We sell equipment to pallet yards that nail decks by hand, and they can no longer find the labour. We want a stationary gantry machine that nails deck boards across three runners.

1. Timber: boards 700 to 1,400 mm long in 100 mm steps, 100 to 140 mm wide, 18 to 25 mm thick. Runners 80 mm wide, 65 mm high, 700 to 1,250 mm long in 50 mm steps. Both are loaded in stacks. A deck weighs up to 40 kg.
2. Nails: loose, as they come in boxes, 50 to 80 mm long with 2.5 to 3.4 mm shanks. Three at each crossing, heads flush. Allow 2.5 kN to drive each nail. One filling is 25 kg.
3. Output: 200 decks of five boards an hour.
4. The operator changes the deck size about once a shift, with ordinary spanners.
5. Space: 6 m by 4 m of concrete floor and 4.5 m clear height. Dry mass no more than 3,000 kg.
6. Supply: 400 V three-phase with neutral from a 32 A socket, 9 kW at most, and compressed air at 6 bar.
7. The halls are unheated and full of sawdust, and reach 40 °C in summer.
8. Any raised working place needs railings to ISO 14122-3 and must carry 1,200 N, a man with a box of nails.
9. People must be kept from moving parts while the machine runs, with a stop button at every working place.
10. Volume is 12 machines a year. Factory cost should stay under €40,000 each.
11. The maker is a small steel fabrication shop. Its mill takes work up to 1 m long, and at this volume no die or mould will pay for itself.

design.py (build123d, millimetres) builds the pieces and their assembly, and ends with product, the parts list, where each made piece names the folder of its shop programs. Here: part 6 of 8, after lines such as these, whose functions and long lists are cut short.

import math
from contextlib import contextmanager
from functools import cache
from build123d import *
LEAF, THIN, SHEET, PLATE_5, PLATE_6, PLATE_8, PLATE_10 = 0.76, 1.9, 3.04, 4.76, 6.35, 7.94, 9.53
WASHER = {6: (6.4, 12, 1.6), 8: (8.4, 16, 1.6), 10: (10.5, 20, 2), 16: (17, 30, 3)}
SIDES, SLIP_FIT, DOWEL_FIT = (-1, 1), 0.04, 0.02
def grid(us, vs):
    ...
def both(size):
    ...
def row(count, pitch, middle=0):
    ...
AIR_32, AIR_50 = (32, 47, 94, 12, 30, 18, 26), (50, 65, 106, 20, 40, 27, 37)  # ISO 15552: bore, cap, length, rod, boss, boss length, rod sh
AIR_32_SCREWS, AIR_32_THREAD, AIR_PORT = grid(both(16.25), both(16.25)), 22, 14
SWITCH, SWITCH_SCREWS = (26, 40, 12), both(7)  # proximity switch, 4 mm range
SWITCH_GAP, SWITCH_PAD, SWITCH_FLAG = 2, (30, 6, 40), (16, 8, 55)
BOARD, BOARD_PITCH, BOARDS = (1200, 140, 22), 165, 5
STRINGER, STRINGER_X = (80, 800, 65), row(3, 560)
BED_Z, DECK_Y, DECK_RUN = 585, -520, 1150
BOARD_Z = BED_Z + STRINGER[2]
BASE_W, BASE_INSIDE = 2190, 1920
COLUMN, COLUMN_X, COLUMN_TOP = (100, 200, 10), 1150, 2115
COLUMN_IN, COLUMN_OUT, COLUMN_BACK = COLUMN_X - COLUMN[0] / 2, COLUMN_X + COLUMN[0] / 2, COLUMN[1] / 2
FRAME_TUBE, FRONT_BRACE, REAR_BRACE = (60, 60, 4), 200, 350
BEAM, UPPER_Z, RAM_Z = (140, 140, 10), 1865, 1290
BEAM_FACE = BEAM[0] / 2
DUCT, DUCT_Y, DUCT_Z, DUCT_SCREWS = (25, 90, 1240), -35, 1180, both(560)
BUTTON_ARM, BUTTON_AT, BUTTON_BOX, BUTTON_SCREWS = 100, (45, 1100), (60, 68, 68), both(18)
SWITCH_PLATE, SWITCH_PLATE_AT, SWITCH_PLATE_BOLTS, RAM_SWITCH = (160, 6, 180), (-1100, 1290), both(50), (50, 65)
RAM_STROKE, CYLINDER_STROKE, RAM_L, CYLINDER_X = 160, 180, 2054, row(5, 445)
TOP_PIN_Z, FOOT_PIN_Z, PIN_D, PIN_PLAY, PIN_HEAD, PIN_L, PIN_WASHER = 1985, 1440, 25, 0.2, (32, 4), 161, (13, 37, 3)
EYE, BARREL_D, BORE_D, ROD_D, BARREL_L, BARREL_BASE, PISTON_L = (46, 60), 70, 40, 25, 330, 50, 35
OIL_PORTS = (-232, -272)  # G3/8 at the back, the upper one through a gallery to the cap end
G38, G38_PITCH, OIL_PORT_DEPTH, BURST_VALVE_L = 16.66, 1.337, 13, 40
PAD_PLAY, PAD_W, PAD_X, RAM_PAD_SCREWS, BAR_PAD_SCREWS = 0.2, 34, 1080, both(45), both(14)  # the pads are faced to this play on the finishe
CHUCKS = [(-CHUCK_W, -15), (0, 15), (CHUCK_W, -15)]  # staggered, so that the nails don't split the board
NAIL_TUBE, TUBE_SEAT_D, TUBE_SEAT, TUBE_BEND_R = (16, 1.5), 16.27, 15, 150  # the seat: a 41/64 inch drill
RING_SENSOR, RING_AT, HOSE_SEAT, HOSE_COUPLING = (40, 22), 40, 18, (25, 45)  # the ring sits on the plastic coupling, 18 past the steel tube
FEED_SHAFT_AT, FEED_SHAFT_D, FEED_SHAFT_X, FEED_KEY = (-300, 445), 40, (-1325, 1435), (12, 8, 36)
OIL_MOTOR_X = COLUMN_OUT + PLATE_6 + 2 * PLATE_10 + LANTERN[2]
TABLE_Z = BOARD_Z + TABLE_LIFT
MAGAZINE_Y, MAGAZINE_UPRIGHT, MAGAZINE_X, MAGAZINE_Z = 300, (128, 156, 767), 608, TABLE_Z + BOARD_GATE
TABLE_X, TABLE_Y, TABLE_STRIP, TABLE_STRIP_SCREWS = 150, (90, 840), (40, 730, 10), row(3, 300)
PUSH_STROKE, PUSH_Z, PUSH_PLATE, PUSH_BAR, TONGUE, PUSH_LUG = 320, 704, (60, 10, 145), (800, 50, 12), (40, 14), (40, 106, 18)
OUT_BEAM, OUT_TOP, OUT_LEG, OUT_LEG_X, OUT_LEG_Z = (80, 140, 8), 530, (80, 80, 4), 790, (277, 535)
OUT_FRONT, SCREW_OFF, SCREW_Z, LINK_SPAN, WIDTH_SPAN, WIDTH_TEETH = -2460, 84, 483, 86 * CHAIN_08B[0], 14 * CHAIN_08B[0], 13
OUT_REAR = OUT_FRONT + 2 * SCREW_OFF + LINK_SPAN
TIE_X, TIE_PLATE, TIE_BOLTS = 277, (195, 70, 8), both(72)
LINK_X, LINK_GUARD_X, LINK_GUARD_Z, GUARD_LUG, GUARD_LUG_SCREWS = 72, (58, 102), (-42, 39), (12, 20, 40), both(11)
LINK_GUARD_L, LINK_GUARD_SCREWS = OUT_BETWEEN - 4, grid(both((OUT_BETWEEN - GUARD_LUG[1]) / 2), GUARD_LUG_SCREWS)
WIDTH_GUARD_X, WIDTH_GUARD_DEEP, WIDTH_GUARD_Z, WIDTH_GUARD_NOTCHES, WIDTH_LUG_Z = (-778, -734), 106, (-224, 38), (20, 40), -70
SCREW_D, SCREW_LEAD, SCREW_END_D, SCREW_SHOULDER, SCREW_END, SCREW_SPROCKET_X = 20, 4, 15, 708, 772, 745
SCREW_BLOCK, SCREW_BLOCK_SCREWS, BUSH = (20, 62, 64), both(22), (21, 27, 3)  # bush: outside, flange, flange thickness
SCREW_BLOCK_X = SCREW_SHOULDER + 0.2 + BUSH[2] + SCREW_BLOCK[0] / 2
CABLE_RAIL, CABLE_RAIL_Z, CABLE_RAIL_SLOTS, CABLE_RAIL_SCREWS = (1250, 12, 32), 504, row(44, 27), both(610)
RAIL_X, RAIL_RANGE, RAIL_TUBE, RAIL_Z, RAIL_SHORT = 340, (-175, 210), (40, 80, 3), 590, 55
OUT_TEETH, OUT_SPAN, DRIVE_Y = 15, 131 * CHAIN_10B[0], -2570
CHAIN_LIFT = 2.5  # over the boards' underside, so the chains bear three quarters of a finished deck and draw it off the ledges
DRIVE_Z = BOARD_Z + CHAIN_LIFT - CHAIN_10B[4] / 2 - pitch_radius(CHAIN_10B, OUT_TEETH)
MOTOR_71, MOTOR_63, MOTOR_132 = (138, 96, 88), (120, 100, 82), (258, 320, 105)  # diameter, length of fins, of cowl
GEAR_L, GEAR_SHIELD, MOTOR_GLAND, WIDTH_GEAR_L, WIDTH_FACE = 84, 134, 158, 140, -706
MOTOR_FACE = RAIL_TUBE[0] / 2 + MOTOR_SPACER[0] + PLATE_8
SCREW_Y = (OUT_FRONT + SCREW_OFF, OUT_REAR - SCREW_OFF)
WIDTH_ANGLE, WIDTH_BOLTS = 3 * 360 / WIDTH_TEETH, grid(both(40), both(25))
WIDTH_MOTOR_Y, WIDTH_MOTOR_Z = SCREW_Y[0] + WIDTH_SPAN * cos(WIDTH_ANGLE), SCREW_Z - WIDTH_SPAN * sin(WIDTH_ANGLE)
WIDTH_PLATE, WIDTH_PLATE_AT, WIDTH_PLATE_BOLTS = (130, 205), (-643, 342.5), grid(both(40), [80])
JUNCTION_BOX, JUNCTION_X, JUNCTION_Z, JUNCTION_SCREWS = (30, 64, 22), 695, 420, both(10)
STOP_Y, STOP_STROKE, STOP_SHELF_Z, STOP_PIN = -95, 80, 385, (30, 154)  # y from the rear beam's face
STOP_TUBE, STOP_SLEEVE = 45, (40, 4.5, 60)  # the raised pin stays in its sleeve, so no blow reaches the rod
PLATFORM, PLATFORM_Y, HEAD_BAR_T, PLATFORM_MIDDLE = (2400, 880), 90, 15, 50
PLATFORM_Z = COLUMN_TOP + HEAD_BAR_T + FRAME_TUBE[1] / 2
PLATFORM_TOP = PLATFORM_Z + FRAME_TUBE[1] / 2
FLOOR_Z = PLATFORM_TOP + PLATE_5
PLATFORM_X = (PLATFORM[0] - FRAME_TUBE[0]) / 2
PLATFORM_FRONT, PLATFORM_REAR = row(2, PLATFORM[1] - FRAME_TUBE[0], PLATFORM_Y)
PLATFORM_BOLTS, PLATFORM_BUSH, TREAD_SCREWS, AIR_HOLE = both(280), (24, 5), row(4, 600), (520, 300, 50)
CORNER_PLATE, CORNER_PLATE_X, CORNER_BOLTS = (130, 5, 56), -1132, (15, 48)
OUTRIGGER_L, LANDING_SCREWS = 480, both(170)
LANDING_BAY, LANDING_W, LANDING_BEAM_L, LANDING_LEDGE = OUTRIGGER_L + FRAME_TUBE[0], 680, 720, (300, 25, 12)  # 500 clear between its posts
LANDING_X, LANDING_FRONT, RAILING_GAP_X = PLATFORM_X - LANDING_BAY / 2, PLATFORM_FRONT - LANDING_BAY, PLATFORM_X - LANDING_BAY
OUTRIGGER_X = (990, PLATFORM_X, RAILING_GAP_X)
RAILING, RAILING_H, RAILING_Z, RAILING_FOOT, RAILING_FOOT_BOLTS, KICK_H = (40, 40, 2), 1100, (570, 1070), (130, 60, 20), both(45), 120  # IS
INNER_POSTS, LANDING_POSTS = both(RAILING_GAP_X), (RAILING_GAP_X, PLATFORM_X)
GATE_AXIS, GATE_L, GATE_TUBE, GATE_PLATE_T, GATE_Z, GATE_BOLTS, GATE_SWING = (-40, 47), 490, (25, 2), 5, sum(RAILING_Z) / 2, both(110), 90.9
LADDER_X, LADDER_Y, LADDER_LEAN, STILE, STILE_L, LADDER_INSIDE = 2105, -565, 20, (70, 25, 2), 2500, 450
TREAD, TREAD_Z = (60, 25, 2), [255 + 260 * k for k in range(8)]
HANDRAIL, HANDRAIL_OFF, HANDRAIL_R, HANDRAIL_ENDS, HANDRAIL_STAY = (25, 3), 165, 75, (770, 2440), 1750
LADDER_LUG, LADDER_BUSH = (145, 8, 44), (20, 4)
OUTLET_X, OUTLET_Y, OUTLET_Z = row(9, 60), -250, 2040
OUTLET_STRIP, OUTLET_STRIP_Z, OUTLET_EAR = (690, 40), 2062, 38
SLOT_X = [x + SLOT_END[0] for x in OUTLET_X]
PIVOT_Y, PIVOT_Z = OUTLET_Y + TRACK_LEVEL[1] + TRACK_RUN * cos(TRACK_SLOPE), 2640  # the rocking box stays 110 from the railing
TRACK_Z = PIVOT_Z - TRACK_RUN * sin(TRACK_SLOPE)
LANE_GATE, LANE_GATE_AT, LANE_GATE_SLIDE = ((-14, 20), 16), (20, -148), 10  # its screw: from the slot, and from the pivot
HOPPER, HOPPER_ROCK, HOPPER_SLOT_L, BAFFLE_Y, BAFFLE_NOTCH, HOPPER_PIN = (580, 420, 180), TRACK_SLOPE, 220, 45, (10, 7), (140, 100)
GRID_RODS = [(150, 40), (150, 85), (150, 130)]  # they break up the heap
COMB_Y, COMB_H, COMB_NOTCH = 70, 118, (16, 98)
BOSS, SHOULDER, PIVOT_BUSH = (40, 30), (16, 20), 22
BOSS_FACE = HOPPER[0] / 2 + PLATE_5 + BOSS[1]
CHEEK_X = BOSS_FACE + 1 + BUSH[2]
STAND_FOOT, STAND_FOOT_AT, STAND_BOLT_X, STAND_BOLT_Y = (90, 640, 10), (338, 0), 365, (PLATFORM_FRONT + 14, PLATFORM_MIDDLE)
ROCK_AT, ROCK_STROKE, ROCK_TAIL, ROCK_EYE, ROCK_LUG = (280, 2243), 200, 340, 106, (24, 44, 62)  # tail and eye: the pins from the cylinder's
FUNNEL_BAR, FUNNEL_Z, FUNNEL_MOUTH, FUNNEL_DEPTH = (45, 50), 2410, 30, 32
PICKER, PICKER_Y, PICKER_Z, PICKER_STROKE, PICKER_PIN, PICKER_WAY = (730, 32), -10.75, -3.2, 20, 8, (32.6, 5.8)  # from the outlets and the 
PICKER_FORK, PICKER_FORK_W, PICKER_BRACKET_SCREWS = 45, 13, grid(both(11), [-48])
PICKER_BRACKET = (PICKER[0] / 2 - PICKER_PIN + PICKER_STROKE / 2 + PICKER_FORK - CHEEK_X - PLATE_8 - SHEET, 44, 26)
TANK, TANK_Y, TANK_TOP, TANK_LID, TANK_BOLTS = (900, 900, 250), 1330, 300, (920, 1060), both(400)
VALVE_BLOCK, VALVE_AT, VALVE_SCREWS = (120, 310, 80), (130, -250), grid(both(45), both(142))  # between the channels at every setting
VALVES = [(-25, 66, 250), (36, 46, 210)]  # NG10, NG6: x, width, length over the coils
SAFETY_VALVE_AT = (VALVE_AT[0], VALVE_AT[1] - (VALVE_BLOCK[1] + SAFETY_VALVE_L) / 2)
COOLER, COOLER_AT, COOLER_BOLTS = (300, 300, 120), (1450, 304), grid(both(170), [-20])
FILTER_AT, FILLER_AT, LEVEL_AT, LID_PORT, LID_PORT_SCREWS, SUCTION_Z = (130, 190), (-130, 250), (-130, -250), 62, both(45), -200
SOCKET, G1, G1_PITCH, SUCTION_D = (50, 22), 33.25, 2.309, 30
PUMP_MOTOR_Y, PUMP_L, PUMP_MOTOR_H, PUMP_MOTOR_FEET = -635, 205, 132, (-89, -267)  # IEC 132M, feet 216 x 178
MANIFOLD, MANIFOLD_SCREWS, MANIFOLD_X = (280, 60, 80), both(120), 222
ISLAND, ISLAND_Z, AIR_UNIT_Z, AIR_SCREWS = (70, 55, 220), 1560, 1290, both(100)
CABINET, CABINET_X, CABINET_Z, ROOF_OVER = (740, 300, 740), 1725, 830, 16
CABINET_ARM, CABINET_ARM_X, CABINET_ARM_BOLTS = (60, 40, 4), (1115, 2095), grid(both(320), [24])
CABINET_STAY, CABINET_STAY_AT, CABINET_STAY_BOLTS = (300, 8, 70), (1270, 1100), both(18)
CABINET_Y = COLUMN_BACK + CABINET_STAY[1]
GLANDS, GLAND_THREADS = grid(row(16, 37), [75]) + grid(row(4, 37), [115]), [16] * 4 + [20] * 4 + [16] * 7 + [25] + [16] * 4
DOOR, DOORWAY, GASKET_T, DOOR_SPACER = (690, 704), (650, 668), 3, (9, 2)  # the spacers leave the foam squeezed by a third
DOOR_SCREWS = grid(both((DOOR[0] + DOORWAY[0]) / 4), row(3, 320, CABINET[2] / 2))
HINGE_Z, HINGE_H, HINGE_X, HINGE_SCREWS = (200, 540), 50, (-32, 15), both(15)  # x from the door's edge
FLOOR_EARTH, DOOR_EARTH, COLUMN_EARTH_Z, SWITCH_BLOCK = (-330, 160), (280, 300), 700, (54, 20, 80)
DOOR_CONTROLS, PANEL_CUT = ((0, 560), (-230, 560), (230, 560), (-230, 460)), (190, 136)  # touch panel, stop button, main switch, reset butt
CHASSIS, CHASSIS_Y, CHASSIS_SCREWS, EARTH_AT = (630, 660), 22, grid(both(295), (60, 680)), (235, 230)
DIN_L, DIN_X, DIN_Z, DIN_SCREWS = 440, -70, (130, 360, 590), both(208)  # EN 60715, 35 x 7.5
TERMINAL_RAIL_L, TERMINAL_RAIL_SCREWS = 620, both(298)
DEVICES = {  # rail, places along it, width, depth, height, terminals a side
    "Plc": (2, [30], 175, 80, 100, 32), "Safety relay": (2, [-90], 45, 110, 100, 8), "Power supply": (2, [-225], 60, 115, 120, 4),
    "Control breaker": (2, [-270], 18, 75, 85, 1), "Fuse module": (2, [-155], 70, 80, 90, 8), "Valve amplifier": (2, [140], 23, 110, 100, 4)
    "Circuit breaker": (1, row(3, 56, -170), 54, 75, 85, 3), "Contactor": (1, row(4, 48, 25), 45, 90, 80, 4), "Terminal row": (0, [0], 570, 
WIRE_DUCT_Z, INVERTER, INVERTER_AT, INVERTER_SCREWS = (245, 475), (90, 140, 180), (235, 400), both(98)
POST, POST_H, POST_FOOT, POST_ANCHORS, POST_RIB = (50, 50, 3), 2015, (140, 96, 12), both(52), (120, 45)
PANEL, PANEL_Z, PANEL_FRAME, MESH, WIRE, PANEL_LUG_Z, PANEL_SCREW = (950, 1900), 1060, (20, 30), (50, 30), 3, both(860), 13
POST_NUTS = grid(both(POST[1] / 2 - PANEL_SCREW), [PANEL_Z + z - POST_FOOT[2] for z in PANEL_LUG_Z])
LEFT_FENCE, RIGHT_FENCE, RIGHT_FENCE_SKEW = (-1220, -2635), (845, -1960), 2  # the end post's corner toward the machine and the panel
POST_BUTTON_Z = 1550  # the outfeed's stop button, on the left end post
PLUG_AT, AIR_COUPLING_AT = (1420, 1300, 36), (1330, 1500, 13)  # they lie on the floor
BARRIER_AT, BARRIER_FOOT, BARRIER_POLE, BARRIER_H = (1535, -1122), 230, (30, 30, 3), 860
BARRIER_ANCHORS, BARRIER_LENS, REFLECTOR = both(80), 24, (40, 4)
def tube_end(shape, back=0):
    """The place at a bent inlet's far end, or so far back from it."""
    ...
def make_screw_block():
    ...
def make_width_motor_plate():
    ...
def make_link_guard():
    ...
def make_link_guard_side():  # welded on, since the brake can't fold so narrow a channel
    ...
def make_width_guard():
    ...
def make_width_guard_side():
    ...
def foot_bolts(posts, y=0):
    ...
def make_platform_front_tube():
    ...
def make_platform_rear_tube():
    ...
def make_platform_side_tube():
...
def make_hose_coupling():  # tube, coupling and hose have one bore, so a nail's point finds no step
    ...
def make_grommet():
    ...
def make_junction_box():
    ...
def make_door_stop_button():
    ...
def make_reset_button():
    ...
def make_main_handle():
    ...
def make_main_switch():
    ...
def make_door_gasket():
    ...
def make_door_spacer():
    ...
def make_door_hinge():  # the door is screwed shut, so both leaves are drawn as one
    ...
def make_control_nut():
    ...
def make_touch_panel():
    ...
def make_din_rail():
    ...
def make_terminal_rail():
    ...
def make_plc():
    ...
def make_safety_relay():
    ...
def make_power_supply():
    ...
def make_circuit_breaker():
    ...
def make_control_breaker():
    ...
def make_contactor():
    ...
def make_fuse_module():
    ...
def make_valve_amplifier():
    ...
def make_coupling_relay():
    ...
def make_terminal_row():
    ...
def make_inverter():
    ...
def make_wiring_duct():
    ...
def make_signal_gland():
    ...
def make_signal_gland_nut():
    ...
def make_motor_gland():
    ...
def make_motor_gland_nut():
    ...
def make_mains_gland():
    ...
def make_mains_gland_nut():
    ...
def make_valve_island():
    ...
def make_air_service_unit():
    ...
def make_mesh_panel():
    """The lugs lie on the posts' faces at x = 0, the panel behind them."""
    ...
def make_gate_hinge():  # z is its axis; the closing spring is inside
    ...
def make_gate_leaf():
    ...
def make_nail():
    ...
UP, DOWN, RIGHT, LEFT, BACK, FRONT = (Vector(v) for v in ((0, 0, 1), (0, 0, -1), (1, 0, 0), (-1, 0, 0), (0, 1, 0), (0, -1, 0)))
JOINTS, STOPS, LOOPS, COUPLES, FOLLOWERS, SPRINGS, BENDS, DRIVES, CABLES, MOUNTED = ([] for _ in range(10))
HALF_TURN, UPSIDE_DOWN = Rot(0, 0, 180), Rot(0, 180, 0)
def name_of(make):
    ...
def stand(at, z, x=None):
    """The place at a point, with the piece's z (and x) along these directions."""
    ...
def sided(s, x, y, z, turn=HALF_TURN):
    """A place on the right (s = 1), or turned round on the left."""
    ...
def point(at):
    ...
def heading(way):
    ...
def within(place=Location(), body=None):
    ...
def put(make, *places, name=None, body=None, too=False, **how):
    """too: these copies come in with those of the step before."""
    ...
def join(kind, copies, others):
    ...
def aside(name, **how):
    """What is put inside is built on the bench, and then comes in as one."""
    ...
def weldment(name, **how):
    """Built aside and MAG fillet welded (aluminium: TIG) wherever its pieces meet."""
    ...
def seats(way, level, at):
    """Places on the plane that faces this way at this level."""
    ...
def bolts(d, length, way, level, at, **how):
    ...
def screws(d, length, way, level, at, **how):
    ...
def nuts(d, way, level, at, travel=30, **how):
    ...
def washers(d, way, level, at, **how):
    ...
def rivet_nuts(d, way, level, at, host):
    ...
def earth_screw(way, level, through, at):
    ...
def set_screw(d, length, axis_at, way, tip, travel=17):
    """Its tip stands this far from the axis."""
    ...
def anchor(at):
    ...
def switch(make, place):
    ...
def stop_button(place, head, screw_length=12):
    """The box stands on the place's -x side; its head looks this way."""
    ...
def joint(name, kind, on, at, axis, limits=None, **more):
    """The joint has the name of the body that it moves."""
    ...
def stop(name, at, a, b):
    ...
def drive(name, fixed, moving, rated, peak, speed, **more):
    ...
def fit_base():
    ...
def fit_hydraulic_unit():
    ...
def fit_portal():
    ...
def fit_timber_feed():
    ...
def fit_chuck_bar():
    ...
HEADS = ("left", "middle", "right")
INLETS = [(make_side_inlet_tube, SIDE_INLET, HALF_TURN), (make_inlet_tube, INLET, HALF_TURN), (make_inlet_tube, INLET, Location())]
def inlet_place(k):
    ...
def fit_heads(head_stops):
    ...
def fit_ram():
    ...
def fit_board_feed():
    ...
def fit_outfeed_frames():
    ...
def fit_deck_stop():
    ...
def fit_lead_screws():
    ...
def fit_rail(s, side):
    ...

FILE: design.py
def fit_width_drive():
    for y, way in zip(SCREW_Y, (BACK, FRONT)):
        with within(Pos(0, y, SCREW_Z)):
            for s in SIDES:
                with aside("screw bearing", way=RIGHT * s):
                    block = put(make_screw_block, sided(way.Y, way.Y * s * SCREW_BLOCK_X, 0, 0))
                    join("press", put(make_screw_bush, stand((s * (SCREW_BLOCK_X - SCREW_BLOCK[0] / 2), 0, 0), RIGHT * s), way=LEFT * s), block)
                screws(8, 70, way, way.Y * (OUT_BEAM[0] / 2 - SCREW_OFF + SCREW_BLOCK[1]), grid([s * SCREW_BLOCK_X], SCREW_BLOCK_SCREWS))
    with within(Pos(-SCREW_SPROCKET_X, SCREW_Y[0], SCREW_Z), "front screw"):
        put(make_screw_key, stand((0, 0, 0), LEFT, UP))
        driven, = put(make_width_sprocket, stand((0, 0, 0), LEFT, UP), way=LEFT)
        set_screw(6, 10, (-17, 0, 0), UP, SCREW_END_D / 2 + 2)
    back = OUT_FRONT + OUT_BEAM[0] / 2
    put(make_width_motor_plate, (WIDTH_PLATE_AT[0], back, WIDTH_PLATE_AT[1]), way=BACK, travel=100)
    bolts(8, 16, BACK, back + PLATE_8, [(WIDTH_PLATE_AT[0] + x, WIDTH_PLATE_AT[1] + z) for x, z in WIDTH_PLATE_BOLTS])
    with within(Pos(0, WIDTH_MOTOR_Y, WIDTH_MOTOR_Z)):
        flange, feet = stand((WIDTH_FACE, 0, 0), LEFT, UP), [(WIDTH_PLATE_AT[0] + x, z) for x, z in WIDTH_BOLTS]
        case, = put(make_width_gear_case, flange, way=BACK, travel=200)
        put(make_width_motor_frame, flange, too=True)
        put(make_width_motor_cowl, flange, too=True)
        shaft, = put(make_width_motor_shaft, flange, body="width motor", too=True)
        washers(8, FRONT, back - WIDTH_MOTOR_Y, feet)
        bolts(8, 20, FRONT, back - WIDTH_MOTOR_Y - WASHER[8][2], feet)
        with within(body="width motor"):
            driver, = put(make_width_sprocket, stand((-SCREW_SPROCKET_X, 0, 0), LEFT, UP), way=LEFT)
            set_screw(6, 10, (-SCREW_SPROCKET_X - 17, 0, 0), UP, SCREW_END_D / 2 + 2)
        joint("width motor", "hinge", "frame", (WIDTH_FACE, 0, 0), RIGHT)
    short, = put(make_width_chain, Pos(-SCREW_SPROCKET_X, SCREW_Y[0], SCREW_Z) * Rot(-WIDTH_ANGLE, 0, 0), in_place="threaded")
    long, = put(make_link_chain, (LINK_X, SCREW_Y[0], SCREW_Z), in_place="threaded")
    with within(Pos(0, sum(SCREW_Y) / 2, SCREW_Z)):
        with weldment("chain guard"):
            put(make_link_guard, (0, 0, 0))
            put(make_link_guard_side, (0, 0, 0), way=LEFT)
        screws(5, 8, RIGHT, LINK_GUARD_X[1], LINK_GUARD_SCREWS)
    with within(Pos(0, back, SCREW_Z)):
        with weldment("chain guard", way=BACK):
            put(make_width_guard, (0, 0, 0))
            put(make_width_guard_side, (0, 0, 0), way=RIGHT)
        screws(5, 8, LEFT, WIDTH_GUARD_X[0] - THIN, [(GUARD_LUG[1] / 2, WIDTH_LUG_Z + z) for z in GUARD_LUG_SCREWS])
    COUPLES.extend([
        {"follows": "front screw", "drive": "left rail", "ratio": 360 / SCREW_LEAD, "between": ["Lead screw-1", "Lead nut-1"], "unit": True},
        {"follows": "right rail", "drive": "front screw", "ratio": SCREW_LEAD / 360, "between": ["Lead nut-2", "Lead screw-1"], "unit": True},
        {"follows": "rear screw", "drive": "front screw", "between": ["Link sprocket-2", "Link sprocket-1"], "belt": long},
        {"follows": "width motor", "drive": "front screw", "between": [driver, driven], "belt": short}])
    drive("left rail", case, shaft, 3000, 5000, 7.6)  # 20 N m at 114 rpm, shared by both rails; the screws lock themselves


def fit_junction_boxes():
    for x in both(JUNCTION_X):
        with within(stand((x, OUT_REAR - OUT_BEAM[0] / 2, JUNCTION_Z), FRONT)):
            put(make_junction_box, (0, 0, 0), way=FRONT, travel=80)
            screws(4, 12, UP, 7, grid([0], JUNCTION_SCREWS), travel=40)


SOLE_Z = FLOOR_Z + RAILING_FOOT[2]
GATE_SWITCH = stand((RAILING_GAP_X, PLATFORM_FRONT + RAILING[1] / 2, SOLE_Z + GATE_Z), BACK)

PLATFORM_BUTTON = Pos(RAILING_GAP_X - RAILING[0] / 2, PLATFORM_FRONT, SOLE_Z + GATE_Z + GATE_BOLTS[1]) * Rot(90, 0, 0)
OUTFEED_BUTTON = Pos(LEFT_FENCE[0] - POST[0], LEFT_FENCE[1] - POST[1] / 2, POST_BUTTON_Z) * Rot(90, 0, 0)


def fit_railing(feet):
    gate, edges, across = grid(LANDING_POSTS, [PLATFORM_FRONT]), (PLATFORM_FRONT, PLATFORM_REAR), Rot(0, 0, 90)
    plain = [at for at in grid(both(PLATFORM_X), edges) + feet if at not in gate]
    landing_side = Pos(RAILING_GAP_X, PLATFORM_FRONT - LANDING_BAY / 2, 0) * across
    with weldment("railing"):
        put(make_railing_sole, *[(x, PLATFORM_Y, FLOOR_Z) for x in both(PLATFORM_X)])
        put(make_railing_foot, *seats(UP, FLOOR_Z, feet), too=True)
        posts = put(make_railing_post, *seats(UP, SOLE_Z, plain)) + put(make_gate_post, *seats(UP, SOLE_Z, gate))
        for z in RAILING_Z:
            with within(Pos(0, 0, SOLE_Z + z)):
                put(make_rear_railing_bar, *[(0, y, 0) for y in edges])
                put(make_front_railing_bar, *seats(UP, 0, grid([-LANDING_X], edges) + grid([LANDING_X], (LANDING_FRONT, PLATFORM_REAR))))
                put(make_front_railing_bar, landing_side)
                put(make_end_railing_bar, *[Pos(x, PLATFORM_Y, 0) * across for x in both(PLATFORM_X)])
        with within(Pos(0, 0, FLOOR_Z)):
            put(make_rear_kick_plate, (0, PLATFORM_REAR, 0))
            put(make_end_kick_plate, *[sided(s, PLATFORM_X, PLATFORM_Y, 0) for s in SIDES])
            for place in (landing_side, Pos(LANDING_X, LANDING_FRONT, 0) * HALF_TURN):
                put(make_landing_kick_plate, place)
            put(make_front_kick_plate, Pos(0, PLATFORM_FRONT, 0) * HALF_TURN)
    join("press", put(make_railing_plug, *seats(UP, SOLE_Z + RAILING_H, plain + gate)), posts)


def fit_gate():
    """It opens onto the platform and shuts by itself; while it is open the machine stands."""
    face, at = PLATFORM_FRONT + RAILING[1] / 2, [(PLATFORM_X, SOLE_Z + GATE_Z + z) for z in GATE_BOLTS]
    rivet_nuts(8, BACK, face, at, "Gate post-2")
    switch(make_gate_switch, GATE_SWITCH)
    with within(Pos(PLATFORM_X + GATE_AXIS[0], PLATFORM_FRONT + GATE_AXIS[1], SOLE_Z + GATE_Z)):
        put(make_gate_hinge, (0, 0, 0), path=[BACK * 50, LEFT * 70, UP * 700])
        leaf, = put(make_gate_leaf, (0, 0, 0), body="gate", too=True)
        joint("gate", "hinge", "frame", (0, 0, 0), DOWN, (0, GATE_SWING), holds_by="hand")
    bolts(8, 20, BACK, face + GATE_PLATE_T, at)
    stop("gate", 0, leaf, "Gate post-1")
    stop("gate", GATE_SWING, leaf, "End railing bar-2")
    stop_button(PLATFORM_BUTTON, DOWN)


def fit_platform():
    ties = [(x, PLATFORM_Y + y) for x, y in grid(both(PLATFORM_X), PLATFORM_BOLTS)]
    feet = grid(INNER_POSTS, (PLATFORM_FRONT, PLATFORM_REAR)) + grid(LANDING_POSTS, [LANDING_FRONT])
    foot_ties = [at for x, y in feet for at in foot_bolts([x], y)]
    with weldment("top frame"):
        front, = put(make_platform_front_tube, (0, PLATFORM_FRONT, PLATFORM_Z))
        put(make_platform_side_tube, *[Pos(s * PLATFORM_X, PLATFORM_Y, PLATFORM_Z) * Rot(0, 0, s * 90) for s in SIDES])
        rear, = put(make_platform_rear_tube, Pos(0, PLATFORM_REAR, PLATFORM_Z) * HALF_TURN)
        middle, = put(make_platform_middle_tube, (0, PLATFORM_MIDDLE, PLATFORM_Z))
        edge = PLATFORM_FRONT - FRAME_TUBE[0] / 2
        outriggers = put(make_outrigger, *[(x, edge - OUTRIGGER_L / 2, PLATFORM_Z) for x in OUTRIGGER_X])
        beam = put(make_landing_beam, (LANDING_X, LANDING_FRONT, PLATFORM_Z))
        put(make_landing_ledge, (OUTRIGGER_X[0] - FRAME_TUBE[0] / 2, edge, PLATFORM_TOP))
        put(make_platform_bush, *seats(UP, PLATFORM_Z, ties + foot_ties))
        put(make_ladder_lug, *[(PLATFORM[0] / 2, LADDER_Y + y, PLATFORM_Z) for y in both((LADDER_INSIDE + LADDER_LUG[1]) / 2 + STILE[1])])
    for s in SIDES:
        join("press", put(make_frame_plug, stand((LANDING_X + s * LANDING_BEAM_L / 2, LANDING_FRONT, PLATFORM_Z), RIGHT * s), way=RIGHT * s), beam)
    for x, outrigger in zip(OUTRIGGER_X, outriggers):
        rivet_nuts(6, UP, PLATFORM_TOP, [(x, edge - OUTRIGGER_L / 2 + y) for y in LANDING_SCREWS], outrigger)
    for y, host in zip(STAND_BOLT_Y, (front, middle)):
        rivet_nuts(8, UP, PLATFORM_TOP, grid(both(STAND_BOLT_X), [y]), host)
    rivet_nuts(6, UP, PLATFORM_TOP, grid(TREAD_SCREWS, [PLATFORM_REAR]), rear)
    with within(Pos(CORNER_PLATE_X, edge, PLATFORM_Z)):
        rivet_nuts(8, FRONT, 0, grid(CORNER_BOLTS, [0]), front)
        put(make_corner_plate, (0, 0, 0), way=FRONT)
        bolts(8, 20, FRONT, -CORNER_PLATE[1], grid(CORNER_BOLTS, [0]))
    put(make_floor_plate, (0, PLATFORM_Y, PLATFORM_TOP))
    put(make_landing_plate, (LANDING_X, LANDING_FRONT, PLATFORM_TOP))
    join("snap", put(make_grommet, (*AIR_HOLE[:2], PLATFORM_TOP), travel=20), ["Floor plate-1"])
    screws(6, 20, UP, FLOOR_Z, grid(TREAD_SCREWS, [PLATFORM_REAR]) + [(x, edge - OUTRIGGER_L / 2 + y) for x, y in grid(OUTRIGGER_X, LANDING_SCREWS)])
    fit_railing(feet)
    for pair in (ties[:2], ties[2:], foot_ties):
        bolts(12, 100, UP, SOLE_Z, pair, travel=250)
    nuts(12, DOWN, PLATFORM_TOP - FRAME_TUBE[1], foot_ties)
    fit_gate()
    stiles = [Pos(LADDER_X, LADDER_Y + y, 0) * Rot(0, -LADDER_LEAN, 0) for y in both((LADDER_INSIDE + STILE[1]) / 2)]
    with weldment("ladder", way=RIGHT):
        put(make_ladder_stile, *stiles)
        put(make_ladder_bush, *[(stile_x(PLATFORM_Z), place.position.Y, PLATFORM_Z) for place in stiles], way=FRONT, travel=40)
        put(make_ladder_tread, *[(stile_x(z), LADDER_Y, z) for z in TREAD_Z], way=RIGHT)
        put(make_handrail_stay, *[place * Pos(STILE[0] / 2, 0, HANDRAIL_STAY) for place in stiles], way=RIGHT)
        put(make_handrail, *[place * Pos(STILE[0] / 2, 0, HANDRAIL_ENDS[0]) for place in stiles], way=RIGHT)
    for way in (FRONT, BACK):
        bolts(10, 45, way, LADDER_Y + way.Y * (LADDER_INSIDE / 2 + STILE[1] + LADDER_LUG[1]), [(stile_x(PLATFORM_Z), PLATFORM_Z)])
        nuts(10, -way, LADDER_Y + way.Y * LADDER_INSIDE / 2, [(stile_x(PLATFORM_Z), PLATFORM_Z)])


PIVOT = Pos(0, PIVOT_Y, PIVOT_Z)
TRACK = Pos(0, OUTLET_Y, TRACK_Z)
ROCK_FOOT = Vector(BOSS_FACE + SHOULDER[1] / 2, *ROCK_AT)
ROCK_TOP = Vector(ROCK_FOOT.X, PIVOT_Y + HOPPER_PIN[0], PIVOT_Z + HOPPER_PIN[1])
ROCK_WAY = (ROCK_TOP - ROCK_FOOT).normalized()
ROCK_BARREL = stand(ROCK_FOOT + ROCK_WAY * ROCK_TAIL, ROCK_WAY)


def rock_stroke(angle):
    return round(((PIVOT * Rot(angle, 0, 0) * Pos(ROCK_FOOT.X, *HOPPER_PIN)).position - ROCK_FOOT).length - (ROCK_TOP - ROCK_FOOT).length, 1)


def fit_nail_feed():
    with weldment("nail stand", path=[UP * 20, BACK * 60, UP * 1100]):
        put(make_nail_track, TRACK)
        put(make_comb_rib, TRACK * on_track(-COMB_Y), way=DOWN)
        cheeks = put(make_stand_cheek, *[PIVOT * Pos(x, 0, 0) for x in both(CHEEK_X + PLATE_8 / 2)])
        put(make_funnel_bar, (0, OUTLET_Y, FUNNEL_Z), way=DOWN)
        put(make_funnel_tube, *[(x, OUTLET_Y, FUNNEL_Z + FUNNEL_BAR[1]) for x in OUTLET_X], way=FRONT)
        put(make_stand_foot, *[sided(s, *STAND_FOOT_AT, FLOOR_Z + STAND_FOOT[2] / 2, UPSIDE_DOWN) for s in SIDES], way=DOWN)
        put(make_rock_lug, (BOSS_FACE, *ROCK_AT))
    bolts(8, 30, UP, FLOOR_Z + STAND_FOOT[2], grid(both(STAND_BOLT_X), STAND_BOLT_Y), travel=200)
    with within(TRACK * on_track(LANE_GATE_AT[1]) * Pos(LANE_GATE_AT[0], 0, SHEET)):
        put(make_lane_gate, *[(x, 0, 0) for x in SLOT_X], travel=20)
        screws(5, 8, UP, SHEET, grid(SLOT_X, [0]))
    outlets = put(make_outlet_tube, *[(x, OUTLET_Y, OUTLET_Z) for x in OUTLET_X], way=DOWN, travel=300)
    for x in OUTLET_X:
        set_screw(6, 10, (x, OUTLET_Y, FUNNEL_Z + TUBE_SEAT / 2), FRONT, NAIL_TUBE[0] / 2)
    put(make_outlet_strip, (0, OUTLET_Y, OUTLET_STRIP_Z), way=DOWN, travel=200)
    bolts(8, 16, DOWN, PLATFORM_TOP - SHEET, grid(both(STAND_BOLT_X), [OUTLET_Y]))
    join("clamp", put(make_hose_coupling, *seats(DOWN, OUTLET_Z, grid(OUTLET_X, [OUTLET_Y])), way=DOWN, travel=30), outlets)  # their own collets
    with within(TRACK * Pos(0, PICKER_Y, PICKER_Z)):
        put(make_picker_bar, (-PICKER_STROKE / 2, 0, 0), body="picker", way=RIGHT, travel=720)
        for s in SIDES:
            with within(sided(s, CHEEK_X + PLATE_8, 0, 0)):
                face, stroke = stand((PICKER_BRACKET[0] + SHEET, 0, 0), LEFT, UP), PICKER_STROKE * (s > 0)
                with aside("picker cylinder", way=RIGHT, travel=100):
                    put(make_picker_bracket, (0, 0, 0))
                    barrel, = put(make_picker_cylinder_barrel, face, way=RIGHT)
                    rod, = put(make_picker_cylinder_rod, face * Pos(0, 0, stroke), body="picker", too=True)
                    put(make_nose_nut, face * Pos(0, 0, SHEET), way=LEFT)
                screws(5, 8, RIGHT, SHEET, PICKER_BRACKET_SCREWS)
                with within(body="picker"):
                    screws(5, 16, UP, PICKER_FORK_W / 2, [(face.position.X - stroke - PICKER_FORK, 0)])
        joint("picker", "slide", "frame", (0, 0, 0), RIGHT, (0, PICKER_STROKE))
    for at in (0, PICKER_STROKE):
        stop("picker", at, rod, barrel)
    drive("picker", barrel, rod, 105, 121, 150)
    with within(PIVOT):
        for s, cheek in zip(SIDES, cheeks):
            join("press", put(make_pivot_bush, stand((s * CHEEK_X, 0, 0), RIGHT * s), way=LEFT * s, travel=20), [cheek])
        with within(body="nail box"):
            with weldment("nail box"):
                put(make_hopper_floor, (0, 0, 0))
                put(make_hopper_side, *[(x, 0, 0) for x in both((HOPPER[0] + PLATE_5) / 2)])
                put(make_hopper_baffle, (0, BAFFLE_Y, 0))
                for at in GRID_RODS:
                    put(make_hopper_grid_rod, (0, *at))
                put(make_hopper_boss, *[(x, 0, 0) for x in both(BOSS_FACE - BOSS[1] / 2)], (BOSS_FACE - BOSS[1] / 2, *HOPPER_PIN))
            for s in SIDES:
                put(make_shoulder_screw, stand((s * BOSS_FACE, 0, 0), RIGHT * s), way=RIGHT * s, travel=50)
        joint("nail box", "hinge", "frame", (0, 0, 0), RIGHT, both(HOPPER_ROCK + 1))
    barrel, = put(make_rock_cylinder_barrel, ROCK_BARREL, body="rock barrel", way=RIGHT, travel=100)
    rod, = put(make_rock_cylinder_rod, stand(ROCK_TOP - ROCK_WAY * ROCK_EYE, ROCK_WAY), body="rock", too=True)
    put(make_shoulder_screw, stand((BOSS_FACE, *ROCK_AT), RIGHT), way=RIGHT, travel=50)
    put(make_shoulder_screw, stand((BOSS_FACE, ROCK_TOP.Y, ROCK_TOP.Z), RIGHT), body="nail box", way=RIGHT, travel=50)
    joint("rock barrel", "hinge", "frame", ROCK_FOOT, RIGHT)
    joint("rock", "slide", "rock barrel", ROCK_TOP, ROCK_WAY, [rock_stroke(a) for a in both(HOPPER_ROCK)])
    LOOPS.append({"between": ["rock", "nail box"], "at": point(ROCK_TOP), "axis": [1, 0, 0]})
    drive("rock", barrel, rod, 1050, 1178, 160)  # bore 50 at 6 bar


GLAND_PIECES = [(16, make_signal_gland, make_signal_gland_nut), (20, make_motor_gland, make_motor_gland_nut), (25, make_mains_gland, make_mains_gland_nut)]


def fit_controls():
    with within(Pos(COLUMN_X, COLUMN_BACK, 0)):
        for make, z in ((make_valve_island, ISLAND_Z), (make_air_service_unit, AIR_UNIT_Z)):
            put(make, (0, 0, z), way=BACK)
            screws(6, 16, BACK, 8, [(0, z + dz) for dz in AIR_SCREWS])
        earth_screw(BACK, 0, 0, (0, COLUMN_EARTH_Z))
    stop_button(Pos(-COLUMN_OUT - BUTTON_ARM - PLATE_6, *BUTTON_AT), BACK)
    stay_z = [CABINET_STAY_AT[1] + z for z in CABINET_STAY_BOLTS]
    put(make_cabinet_stay, (CABINET_STAY_AT[0], COLUMN_BACK, CABINET_STAY_AT[1]), way=BACK)
    bolts(8, 16, BACK, CABINET_Y, grid([COLUMN_X], stay_z))
    with within(Pos(CABINET_X, CABINET_Y, CABINET_Z)):
        rivet_nuts(8, UP, 0, CABINET_ARM_BOLTS, "Cabinet arm-1")
        with weldment("cabinet", way=BACK):
            put(make_cabinet_shell, (0, 0, 0))
            put(make_chassis_stud, *[(x, 0, z) for x, z in CHASSIS_SCREWS], way=BACK)
            put(make_cabinet_floor, (0, 0, 0), way=DOWN)
            frame = put(make_door_frame, (0, CABINET[1], 0), way=BACK)
            put(make_cabinet_roof, (0, 0, CABINET[2]))
        bolts(8, 20, UP, SHEET, CABINET_ARM_BOLTS)
        earth_screw(DOWN, 0, SHEET, FLOOR_EARTH)
        bolts(8, 16, BACK, THIN, [(2 * CABINET_STAY_AT[0] - COLUMN_X - CABINET_X, z - CABINET_Z) for z in stay_z])
        for d, make, make_lock_nut in GLAND_PIECES:
            at = [p for p, size in zip(GLANDS, GLAND_THREADS) if size == d]
            put(make, *seats(DOWN, 0, at), way=DOWN, travel=30)
            put(make_lock_nut, *seats(UP, SHEET, at), travel=60)
        face = CHASSIS_Y + PLATE_5
        with aside("chassis", way=BACK, travel=310):
            put(make_cabinet_chassis, (0, CHASSIS_Y, 0))
            rails = [put(make, (x, face, z), way=BACK)[0] for make, x, z in zip((make_terminal_rail, make_din_rail, make_terminal_rail), (0, DIN_X, 0), DIN_Z)]
            screws(4, 10, BACK, face + 1, [(DIN_X + x, DIN_Z[1]) for x in DIN_SCREWS] + grid(TERMINAL_RAIL_SCREWS, DIN_Z[::2]))
            put(make_wiring_duct, *[(DIN_X, face, z) for z in WIRE_DUCT_Z], way=BACK)
            screws(4, 10, BACK, face + 2, [(DIN_X + x, z) for x, z in grid(DIN_SCREWS, WIRE_DUCT_Z)])
            makes = (make_control_breaker, make_power_supply, make_fuse_module, make_safety_relay, make_plc, make_valve_amplifier, make_coupling_relay,
                     make_circuit_breaker, make_contactor, make_terminal_row)
            for x, make in sorted(((x, make) for make in makes for x in DEVICES[name_of(make)][1]), key=lambda device: device[0]):
                rail = DEVICES[name_of(make)][0]
                join("clamp", put(make, (x, face, DIN_Z[rail]), way=RIGHT, travel=TERMINAL_RAIL_L), [rails[rail]])  # its own spring clip
            put(make_inverter, (INVERTER_AT[0], face, INVERTER_AT[1]), way=BACK)
            screws(4, 10, BACK, face + 4, [(INVERTER_AT[0], INVERTER_AT[1] + z) for z in INVERTER_SCREWS])
            earth_screw(BACK, face, PLATE_5, EARTH_AT)
        screws(6, 16, BACK, face, CHASSIS_SCREWS)
        join("glue", put(make_door_gasket, (0, CABINET[1], 0), way=BACK), frame)  # self-adhesive
        put(make_door_spacer, *seats(BACK, CABINET[1], DOOR_SCREWS), way=BACK, travel=10)
        inside = CABINET[1] + DOOR_SPACER[1]
        face, (door_leaf, frame_leaf) = inside + THIN, [[(DOOR[0] / 2 + x, z + dz) for z, dz in grid(HINGE_Z, HINGE_SCREWS)] for x in HINGE_X]
        with aside("door", way=BACK):
            door = put(make_cabinet_door, (0, inside, 0))
            join("clamp", put(make_touch_panel, (DOOR_CONTROLS[0][0], face, DOOR_CONTROLS[0][1]), way=BACK), door)  # its own panel clips
            for make, at in zip((make_door_stop_button, make_main_handle, make_reset_button), DOOR_CONTROLS[1:]):
                put(make, *seats(BACK, face, [at]), way=BACK)
            put(make_control_nut, *seats(FRONT, inside, DOOR_CONTROLS[1:]), way=FRONT)
            join("clamp", put(make_main_switch, *seats(BACK, face, [DOOR_CONTROLS[2]]), way=FRONT), ["Main handle-1"])  # its own clip
            earth_screw(FRONT, inside, THIN, DOOR_EARTH)
            put(make_door_hinge, *[(DOOR[0] / 2, CABINET[1], z) for z in HINGE_Z], way=BACK)
            screws(4, 10, BACK, face + 2, door_leaf)
            nuts(4, FRONT, inside, door_leaf)
        screws(4, 10, BACK, face + 1, frame_leaf)
        screws(4, 10, BACK, face, DOOR_SCREWS)
    with within(Pos(*BARRIER_AT, 0)):
        with weldment("barrier stand"):
            MOUNTED.extend(put(make_barrier_foot, Rot(0, 0, 45)))
            put(make_barrier_pole, (0, 0, POST_FOOT[2]))
        with within(Rot(0, 0, 45)):
            anchor(grid(BARRIER_ANCHORS, [0]))
        level = POST_FOOT[2] + BARRIER_H - SWITCH[1]
        switch(make_light_barrier, stand((0, BARRIER_POLE[1] / 2, level), BACK, LEFT))
    join("glue", put(make_reflector, (BARRIER_AT[0], CABINET_Y, level + BARRIER_LENS), way=FRONT, travel=20), ["Cabinet shell-1"])  # self-adhesive


def fit_fence(s, place, panels):
    pitch = PANEL[0] + POST[1]
    with within(place):
        for k in range(panels + 1):
            with within(sided(-s, -POST[0] / 2, k * pitch - POST[1] / 2, 0)):
                with weldment("fence post", way=LEFT, travel=150):
                    MOUNTED.extend(put(make_post_foot, (0, 0, POST_FOOT[2] / 2)))
                    post = put(make_fence_post if k else make_fence_end_post, (0, 0, POST_FOOT[2]))
                    put(make_post_rib, *[(0, y, POST_FOOT[2]) for y in both((POST[1] + PLATE_5) / 2)])
                anchor(grid(POST_ANCHORS, [0]))
                rivet_nuts(6, RIGHT, POST[0] / 2, [(y, z + POST_FOOT[2]) for y, z in POST_NUTS], post[0])
                join("press", put(make_post_plug, (0, 0, POST_FOOT[2] + POST_H), travel=30), post)
        for k in range(panels):
            with within(sided(-s, 0, k * pitch + PANEL[0] / 2, PANEL_Z)):
                put(make_mesh_panel, (0, 0, 0))
                screws(6, 16, RIGHT, 3, grid(both(PANEL[0] / 2 + PANEL_SCREW), PANEL_LUG_Z))


def fit_deck(name, y, lift, boards, **how):
    with within(Pos(0, y, lift), name), aside(name, **how):
        put(make_stringer, *[(x, 0, BED_Z) for x in STRINGER_X])
        rows = row(BOARDS, BOARD_PITCH)[:boards]
        put(make_deck_board, *[(0, at, BOARD_Z) for at in rows])
        put(make_nail, *[(x + dx, at + dy, BOARD_Z + BOARD[2] + 0.05) for (x, at), (dx, dy) in grid(grid(STRINGER_X, rows), CHUCKS)])


def fit_work():
    next_y, climb = (STRINGER[1] - BOARD[1]) / 2, Vector(0, DRIVE_Y + OUT_SPAN + BOARD[1] / 2, CHAIN_LIFT).normalized()
    fit_deck("next deck", next_y, 0, 1, path=[climb * 1800, UP * 3000])
    fit_deck("deck", DECK_Y, CHAIN_LIFT, BOARDS, path=[FRONT * 900, UP * 3000])
    board, = put(make_deck_board, (0, MAGAZINE_Y, TABLE_Z), body="next board", path=[UP * 850, BACK * 2500])
    BENDS.extend([f"Hold down-{k}", board] for k in (1, 2))
    joint("deck", "slide", "frame", (0, DECK_Y, BOARD_Z), FRONT, (0, DECK_RUN), loose=True)
    joint("next deck", "slide", "frame", (0, next_y, BED_Z), climb, (0, DECK_RUN), loose=True, after={"deck": DECK_RUN})
    joint("next board", "slide", "frame", (0, MAGAZINE_Y, TABLE_Z), FRONT, (0, 2 * MAGAZINE_Y), loose=True, after={"deck": DECK_RUN, "next deck": DECK_RUN})


def fit_all():
    fit_base()
    fit_hydraulic_unit()
    fit_portal()
    fit_timber_feed()
    fit_heads(fit_chuck_bar())
    fit_ram()
    fit_board_feed()
    fit_outfeed_frames()
    fit_lead_screws()
    fit_deck_stop()
    fit_rail(-1, "left")
    fit_rail(1, "right")
    fit_width_drive()
    fit_junction_boxes()
    fit_platform()
    fit_nail_feed()
    fit_controls()
    fit_fence(-1, Pos(*LEFT_FENCE, 0), 2)
    fit_fence(1, Pos(*RIGHT_FENCE, 0) * Rot(0, 0, RIGHT_FENCE_SKEW), 1)
    stop_button(OUTFEED_BUTTON, UP)
    fit_work()
    fit_lines()


RUBBER, AIR_TUBE, EARTH_WIRE, SLACK = "black rubber", "blue plastic", "green plastic", 1000
HOSE_D, HOSE_Z = 22, (1645, 1310)  # bore 13; no bend is under R 110, which an 80 mm nail passes
HOSE_BOW = [(200, 120), (90, 55), (200, 120)]  # to the front, for each head: slack for the chuck bar's drop at the widest setting
HOSE_X = [(-445, -660), (-280, -480), (-218, -405), (-128, -170), (-18, -28), (43, 36), (140, 280), (265, 455), (388, 550)]
BUNDLE, BUNDLE_FOOT, FIRST_LANE, LANE_PITCH = (1740, 480), 1480, 185, 13
BEHIND_COLUMN, UNDER_CHANNEL, LEAD_LOOP_X, OIL_Z = 215, 300, 768, TANK_TOP + PLATE_6 + VALVE_BLOCK[2] / 2
HEAD_LOOPS = [(50, 760), (50, 820), (-50, 760)]  # width and foot of the loop between each head and the rear chuck bar, along which its leads are tied


def course(points, radius):
    """Straights from corner to corner, the corners rounded as far as there is room."""
    at, bodies = [Vector(p[:3]) for p in points], [(*p, "frame")[3] for p in points]
    ways = [(b - a).normalized() for a, b in zip(at, at[1:])]
    room = [(b - a).length / (1 if k in (0, len(at) - 2) else 2) for k, (a, b) in enumerate(zip(at, at[1:]))]
    through = [(bodies[0], at[0], ways[0])]
    for k, (u, v) in enumerate(zip(ways, ways[1:]), 1):
        reach = min(radius * math.tan(math.radians(u.get_angle(v) / 2)), *room[k - 1:k + 1])
        through += [(bodies[k], at[k] - u * reach, u), (bodies[k], at[k] + v * reach, v)]
    return through + [(bodies[-1], at[-1], ways[-1])]


def cable(d, through, finish=RUBBER):
    apart = [b for a, b in zip([None] + through, through) if not a or (b[1] - a[1]).length > 1]
    CABLES.append({"d": d, "finish": finish, "through": [[body, point(at), heading(way)] for body, at, way in apart]})


def line(d, *points, finish=RUBBER, radius=None):
    cable(d, course(points, radius or 5 * d), finish)


def gland(k):
    """From the terminal row out through a gland."""
    x, y = CABINET_X + GLANDS[k][0], CABINET_Y + GLANDS[k][1]
    row_y, row_z = CABINET_Y + CHASSIS_Y + 28, CABINET_Z + DIN_Z[0] - DEVICES["Terminal row"][4] / 2
    return [(x, row_y, row_z), (x, row_y, row_z - 20), (x, y, CABINET_Z + 32), (x, y, CABINET_Z - 110)]


def trunk(k, d, to_x):
    """Out of the cabinet, down in the bundle, and along its own lane on the floor."""
    y, spread = FIRST_LANE + (k - 2) * LANE_PITCH, 6 * (k - 7)
    return gland(k) + [(BUNDLE[0] + spread, y, BUNDLE[1]), (BUNDLE[0] - 40 + spread, y, BUNDLE[1] - 220), (BUNDLE_FOOT + spread, y, d / 2), (to_x, y, d / 2)]


def then(points, *moves):
    """Goes on in straight moves; each names the coordinates that change."""
    for move in moves:
        points = points + [tuple(move.get(axis, value) for axis, value in zip("xyz", points[-1]))]
    return points


def fit_nail_hoses():
    for n, (top, sway) in enumerate(zip(OUTLET_X, HOSE_X)):
        h, k = divmod(n, 3)
        inlet = Pos(STRINGER_X[h], 0, 0) * inlet_place(k) * tube_end(INLETS[k][1], -HOSE_COUPLING[1])
        belly = [Vector(x, y - bow, z) for x, y, bow, z in zip(sway, (OUTLET_Y, inlet.position.Y - 75), HOSE_BOW[h], HOSE_Z)]
        at = [Vector(top, OUTLET_Y, OUTLET_Z - HOSE_COUPLING[1]), *belly, inlet.position]
        arcs = [((b - a) / (b - a).length ** 2 + (c - b) / (c - b).length ** 2).normalized() for a, b, c in zip(at, at[1:], at[2:])]
        cable(HOSE_D, list(zip(["frame"] * 2 + [f"{HEADS[h]} head"] * 2, at, [DOWN, *arcs, -inlet.z_axis.direction])))

def fit_oil_hoses():
    block_x, block_y, pump_y = VALVE_AT[0] + VALVE_BLOCK[0] / 2, TANK_Y + VALVE_AT[1], PUMP_MOTOR_Y + PUMP_L
    line(42, *then([(0, TANK_Y - TANK[1] / 2 - SHEET - SOCKET[1] - 50, TANK_TOP + SUCTION_Z)], dict(y=300), dict(y=-200, z=135), dict(y=pump_y)), radius=SLACK)
    line(26, *then([(55, pump_y - 50, 145)], dict(x=190), dict(y=300), dict(x=540, y=650, z=60), dict(y=TANK_Y + SAFETY_VALVE_AT[1]), dict(z=OIL_Z), dict(x=block_x)), radius=105)
    cooler_x, filter_y = BASE_INSIDE / 2 - COOLER[0], TANK_Y + FILTER_AT[1]
    line(32, *then([(VALVE_AT[0] - 25, block_y + VALVE_BLOCK[1] / 2, OIL_Z)], dict(y=2 * COOLER_AT[0] - filter_y), dict(x=cooler_x)), radius=130)
    line(32, (cooler_x, filter_y, OIL_Z), (FILTER_AT[0] + 37, filter_y, OIL_Z))
    for s in SIDES:
        out = [dict(x=820), dict(x=960, z=385)]
        line(27, *then([(block_x, block_y - 25 + 15 * s, OIL_Z)], *out, dict(x=COLUMN_X + 15 * s), dict(y=BEHIND_COLUMN), dict(z=1600 + 10 * s), dict(x=900, z=UPPER_Z + 15 * s), dict(x=600, y=110),
                       dict(x=MANIFOLD_X + MANIFOLD[0] / 2)))
        port = (OIL_MOTOR_X + 62, FEED_SHAFT_AT[0] - 18 * s, FEED_SHAFT_AT[1] + 62)
        line(18, *then([(block_x, block_y + 45 + 15 * s, OIL_Z)], *out, dict(x=1280 - 15 * s), dict(y=port[1] + 120, z=300 + 20 * s), dict(x=1760 + 20 * s, y=port[1]), dict(z=600),
                       dict(x=port[0])), port, radius=130)
        for n, x in enumerate(CYLINDER_X):
            outlet = (MANIFOLD_X + row(5, 44)[n], BEAM_FACE + MANIFOLD[1], UPPER_Z - 18 * s)
            line(12, *then([outlet], dict(y=250 - 14 * abs(n - 2) - 7 * s), dict(x=x), dict(z=TOP_PIN_Z + OIL_PORTS[s < 0]), dict(y=BARREL_D / 2 + (-6, BURST_VALVE_L)[s < 0])), radius=40)


def fit_air_lines():
    def valve(n, s, x):
        return then([(COLUMN_X - ISLAND[0] / 2, COLUMN_BACK + 35 + 10 * s, ISLAND_Z + row(5, 36)[n])], dict(x=x), dict(y=BEHIND_COLUMN + 45 + 10 * s))

    def tube_to(*points):
        line(6, *points, finish=AIR_TUBE, radius=22)

    unit = (COLUMN_BACK + 35, AIR_UNIT_Z + 25)
    line(12, *then([AIR_COUPLING_AT], dict(y=500), dict(x=1260, y=BEHIND_COLUMN, z=100), dict(z=1000), dict(y=unit[0], z=1150), dict(z=unit[1]), dict(x=COLUMN_X + 30)), finish=AIR_TUBE)
    line(8, *then([(COLUMN_X - 30, *unit)], dict(x=1080), dict(z=ISLAND_Z + row(5, 36)[0]), dict(x=COLUMN_X - ISLAND[0] / 2)), finish=AIR_TUBE, radius=30)
    for s in SIDES:
        port_y = TABLE_Y[1] + PUSH_PLATE[1] + (AIR_PORT, AIR_32[2] + PUSH_STROKE - AIR_PORT)[s > 0]
        for x in both(TABLE_X):
            tube_to(*then(valve(1, s, 1090), dict(z=420), dict(x=900, y=420 + 10 * s), dict(x=750, z=UNDER_CHANNEL), dict(x=math.copysign(198, x)), dict(z=560), dict(y=port_y), dict(z=790), dict(x=x),
                          dict(z=PUSH_Z + AIR_32[1] / 2 - 5)))
        stop_y, port_z = OUT_REAR - OUT_BEAM[0] / 2 + STOP_Y, STOP_SHELF_Z - (AIR_PORT, AIR_32[2] + STOP_STROKE + STOP_TUBE - AIR_PORT)[s > 0]
        tube_to(*then(valve(2, s, 1080), dict(z=40), dict(x=900, y=150 + 5 * s, z=3), dict(x=165 - 5 * s), dict(y=stop_y + 120), dict(z=port_z), dict(x=0), dict(y=stop_y + AIR_32[1] / 2 - 5)))
        port = (ROCK_BARREL * Pos(0, AIR_50[1] / 2 - 5, -(AIR_PORT, AIR_50[2] + ROCK_STROKE - AIR_PORT)[s > 0])).position
        tube_to(*then(valve(3, s, 1070), dict(z=COLUMN_TOP - 20), dict(x=AIR_HOLE[0] - 8, y=AIR_HOLE[1] + 8 * s), dict(z=port.Z), dict(x=port.X), dict(y=port.Y)))
        tail = (TRACK * Pos(s * (CHEEK_X + PLATE_8 + PICKER_BRACKET[0] + SHEET + 56 + PICKER_STROKE), PICKER_Y, PICKER_Z)).position
        tube_to(*then(valve(4, s, 1060), dict(z=COLUMN_TOP - 30), dict(x=AIR_HOLE[0] + 8, y=AIR_HOLE[1] + 8 * s), dict(z=FLOOR_Z + 30), dict(y=370), dict(x=s * 600), dict(y=tail.Y), dict(z=tail.Z), dict(x=tail.X)))


def fit_motor_cables():
    tie_z, front = OUT_TOP - OUT_BEAM[1] - TIE_PLATE[2] - FRAME_TUBE[1] / 2, OUT_FRONT - OUT_BEAM[0] / 2
    line(16, *then(gland(15), dict(x=BUNDLE[0] + 62, y=370, z=BUNDLE[1]), dict(z=200), dict(x=PLUG_AT[0], y=600, z=8), dict(y=900), dict(y=1150, z=PLUG_AT[2]), dict(y=PLUG_AT[1])))
    line(12, *then(trunk(6, 12, 225), dict(y=PUMP_MOTOR_Y - 105), dict(z=335), dict(x=60)))
    line(10, *then(trunk(7, 10, -TIE_X - 36), dict(y=-950), dict(y=-1100, z=tie_z), dict(y=WIDTH_MOTOR_Y + 330), dict(x=WIDTH_FACE + 180, y=WIDTH_MOTOR_Y + 200, z=WIDTH_MOTOR_Z), dict(y=WIDTH_MOTOR_Y + 100)))
    for s, side in zip(SIDES, HEADS[::2]):
        entry = (s * (RAIL_X + MOTOR_FACE + MOTOR_GLAND), DRIVE_Y, DRIVE_Z - MOTOR_71[0] / 2 - 2, f"{side} rail")
        fixed = then(trunk(4 + (s < 0), 10, TIE_X + 6 * s), dict(y=-950), dict(y=-1080, z=tie_z), dict(y=front - 50))
        if s < 0:
            fixed = then(fixed, dict(x=175, y=front - 16, z=CABLE_RAIL_Z), dict(x=80, y=front - 8), dict(x=-120), dict(x=-165, y=front - 20), dict(x=-215, z=480), dict(x=-280, y=front - 7), dict(x=-380))
            loop = then(fixed[-1:], dict(x=-440, y=front - 24), dict(y=front - 45, z=380), dict(x=-455, y=DRIVE_Y, z=195))
        else:
            fixed = then(fixed, dict(x=250, y=front - 20, z=470), dict(x=320))
            loop = then(fixed[-1:], dict(x=365), dict(x=390, y=front - 45, z=370), dict(x=425, y=DRIVE_Y, z=230))
        cable(10, course(fixed, 40) + course(loop + [(entry[0] + 20 * s, DRIVE_Y, loop[-1][2], entry[3]), entry], SLACK))


def fit_signal_cables():
    duct = (-COLUMN_OUT - 20, DUCT_Y + 25)
    line(8, *then(gland(0), dict(z=480), dict(x=1230), dict(z=1400), dict(y=COLUMN_BACK + 30, z=1480), dict(z=ISLAND_Z), dict(x=COLUMN_X + ISLAND[0] / 2)), radius=100)
    line(4, *then([(COLUMN_X + 30, COLUMN_BACK + 18, AIR_UNIT_Z + 40)], dict(x=1215), dict(z=ISLAND_Z - 72), dict(x=COLUMN_X + ISLAND[0] / 2)))
    line(6, *then(trunk(2, 6, 1380), dict(y=BARRIER_AT[1] + 400), dict(x=BARRIER_AT[0], y=BARRIER_AT[1] + 200, z=16), dict(y=BARRIER_AT[1] + 22), dict(z=775),
                  dict(x=BARRIER_AT[0] - 70, z=790), dict(z=860), dict(x=BARRIER_AT[0] - 28)))
    line(7, *then(trunk(8, 7, -900), dict(y=-230), dict(x=-1070, z=160), dict(x=-1170, y=-260, z=80), dict(x=-1270, y=FEED_SHAFT_AT[0], z=110), dict(z=FEED_SHAFT_AT[1] - 45)), radius=60)
    line(6, *then(trunk(9, 6, duct[0]), dict(y=duct[1]), dict(z=880), dict(x=-COLUMN_OUT - BUTTON_ARM - 36, y=BUTTON_AT[0], z=990), dict(z=BUTTON_AT[1] - BUTTON_BOX[2] / 2)))
    face, end = COLUMN_BACK - SWITCH_PAD[1] - SWITCH[2] / 2, SWITCH_PLATE_AT[1] + RAM_SWITCH[1] + SWITCH[1] / 2
    line(5, *then(trunk(12, 5, -PAD_X), dict(z=400), dict(y=130, z=600), dict(z=end + 35), dict(x=SWITCH_PLATE_AT[0] + RAM_SWITCH[0], y=face), dict(z=end)), radius=16)
    coil_z = TANK_TOP + PLATE_6 + VALVE_BLOCK[2] + 36
    plugs = [(VALVE_AT[0] + x, TANK_Y + VALVE_AT[1] + s * (length / 2 - 25), coil_z + wide / 2 - 4) for (x, wide, length), s in grid(VALVES, SIDES)]
    line(8, *then(trunk(11, 8, 485), dict(y=plugs[-1][1] + 100), dict(z=OIL_Z - 15), dict(x=plugs[-1][0]), dict(z=coil_z), dict(y=plugs[-1][1] + 25)), radius=30)
    for plug in plugs[:-1]:
        line(5, *then(plugs[-1:], dict(z=coil_z + 65), dict(x=plug[0], y=plug[1])), plug)
    line(6, *then(trunk(14, 6, (BASE_INSIDE - COOLER[0]) / 2), dict(y=COOLER_AT[0]), dict(z=COOLER_AT[1] - COOLER[2] / 2)))
    line(5, *then(trunk(10, 5, -485), dict(y=TANK_Y + LEVEL_AT[1]), dict(z=OIL_Z - 10), dict(x=LEVEL_AT[0] - 20)))


def junction(s, dx):
    """Up into a junction box on the outfeed's rear beam."""
    return [(s * JUNCTION_X + dx, OUT_REAR - (OUT_BEAM[0] + JUNCTION_BOX[2]) / 2, JUNCTION_Z - JUNCTION_BOX[1] / 2 - drop) for drop in (30, 0)]
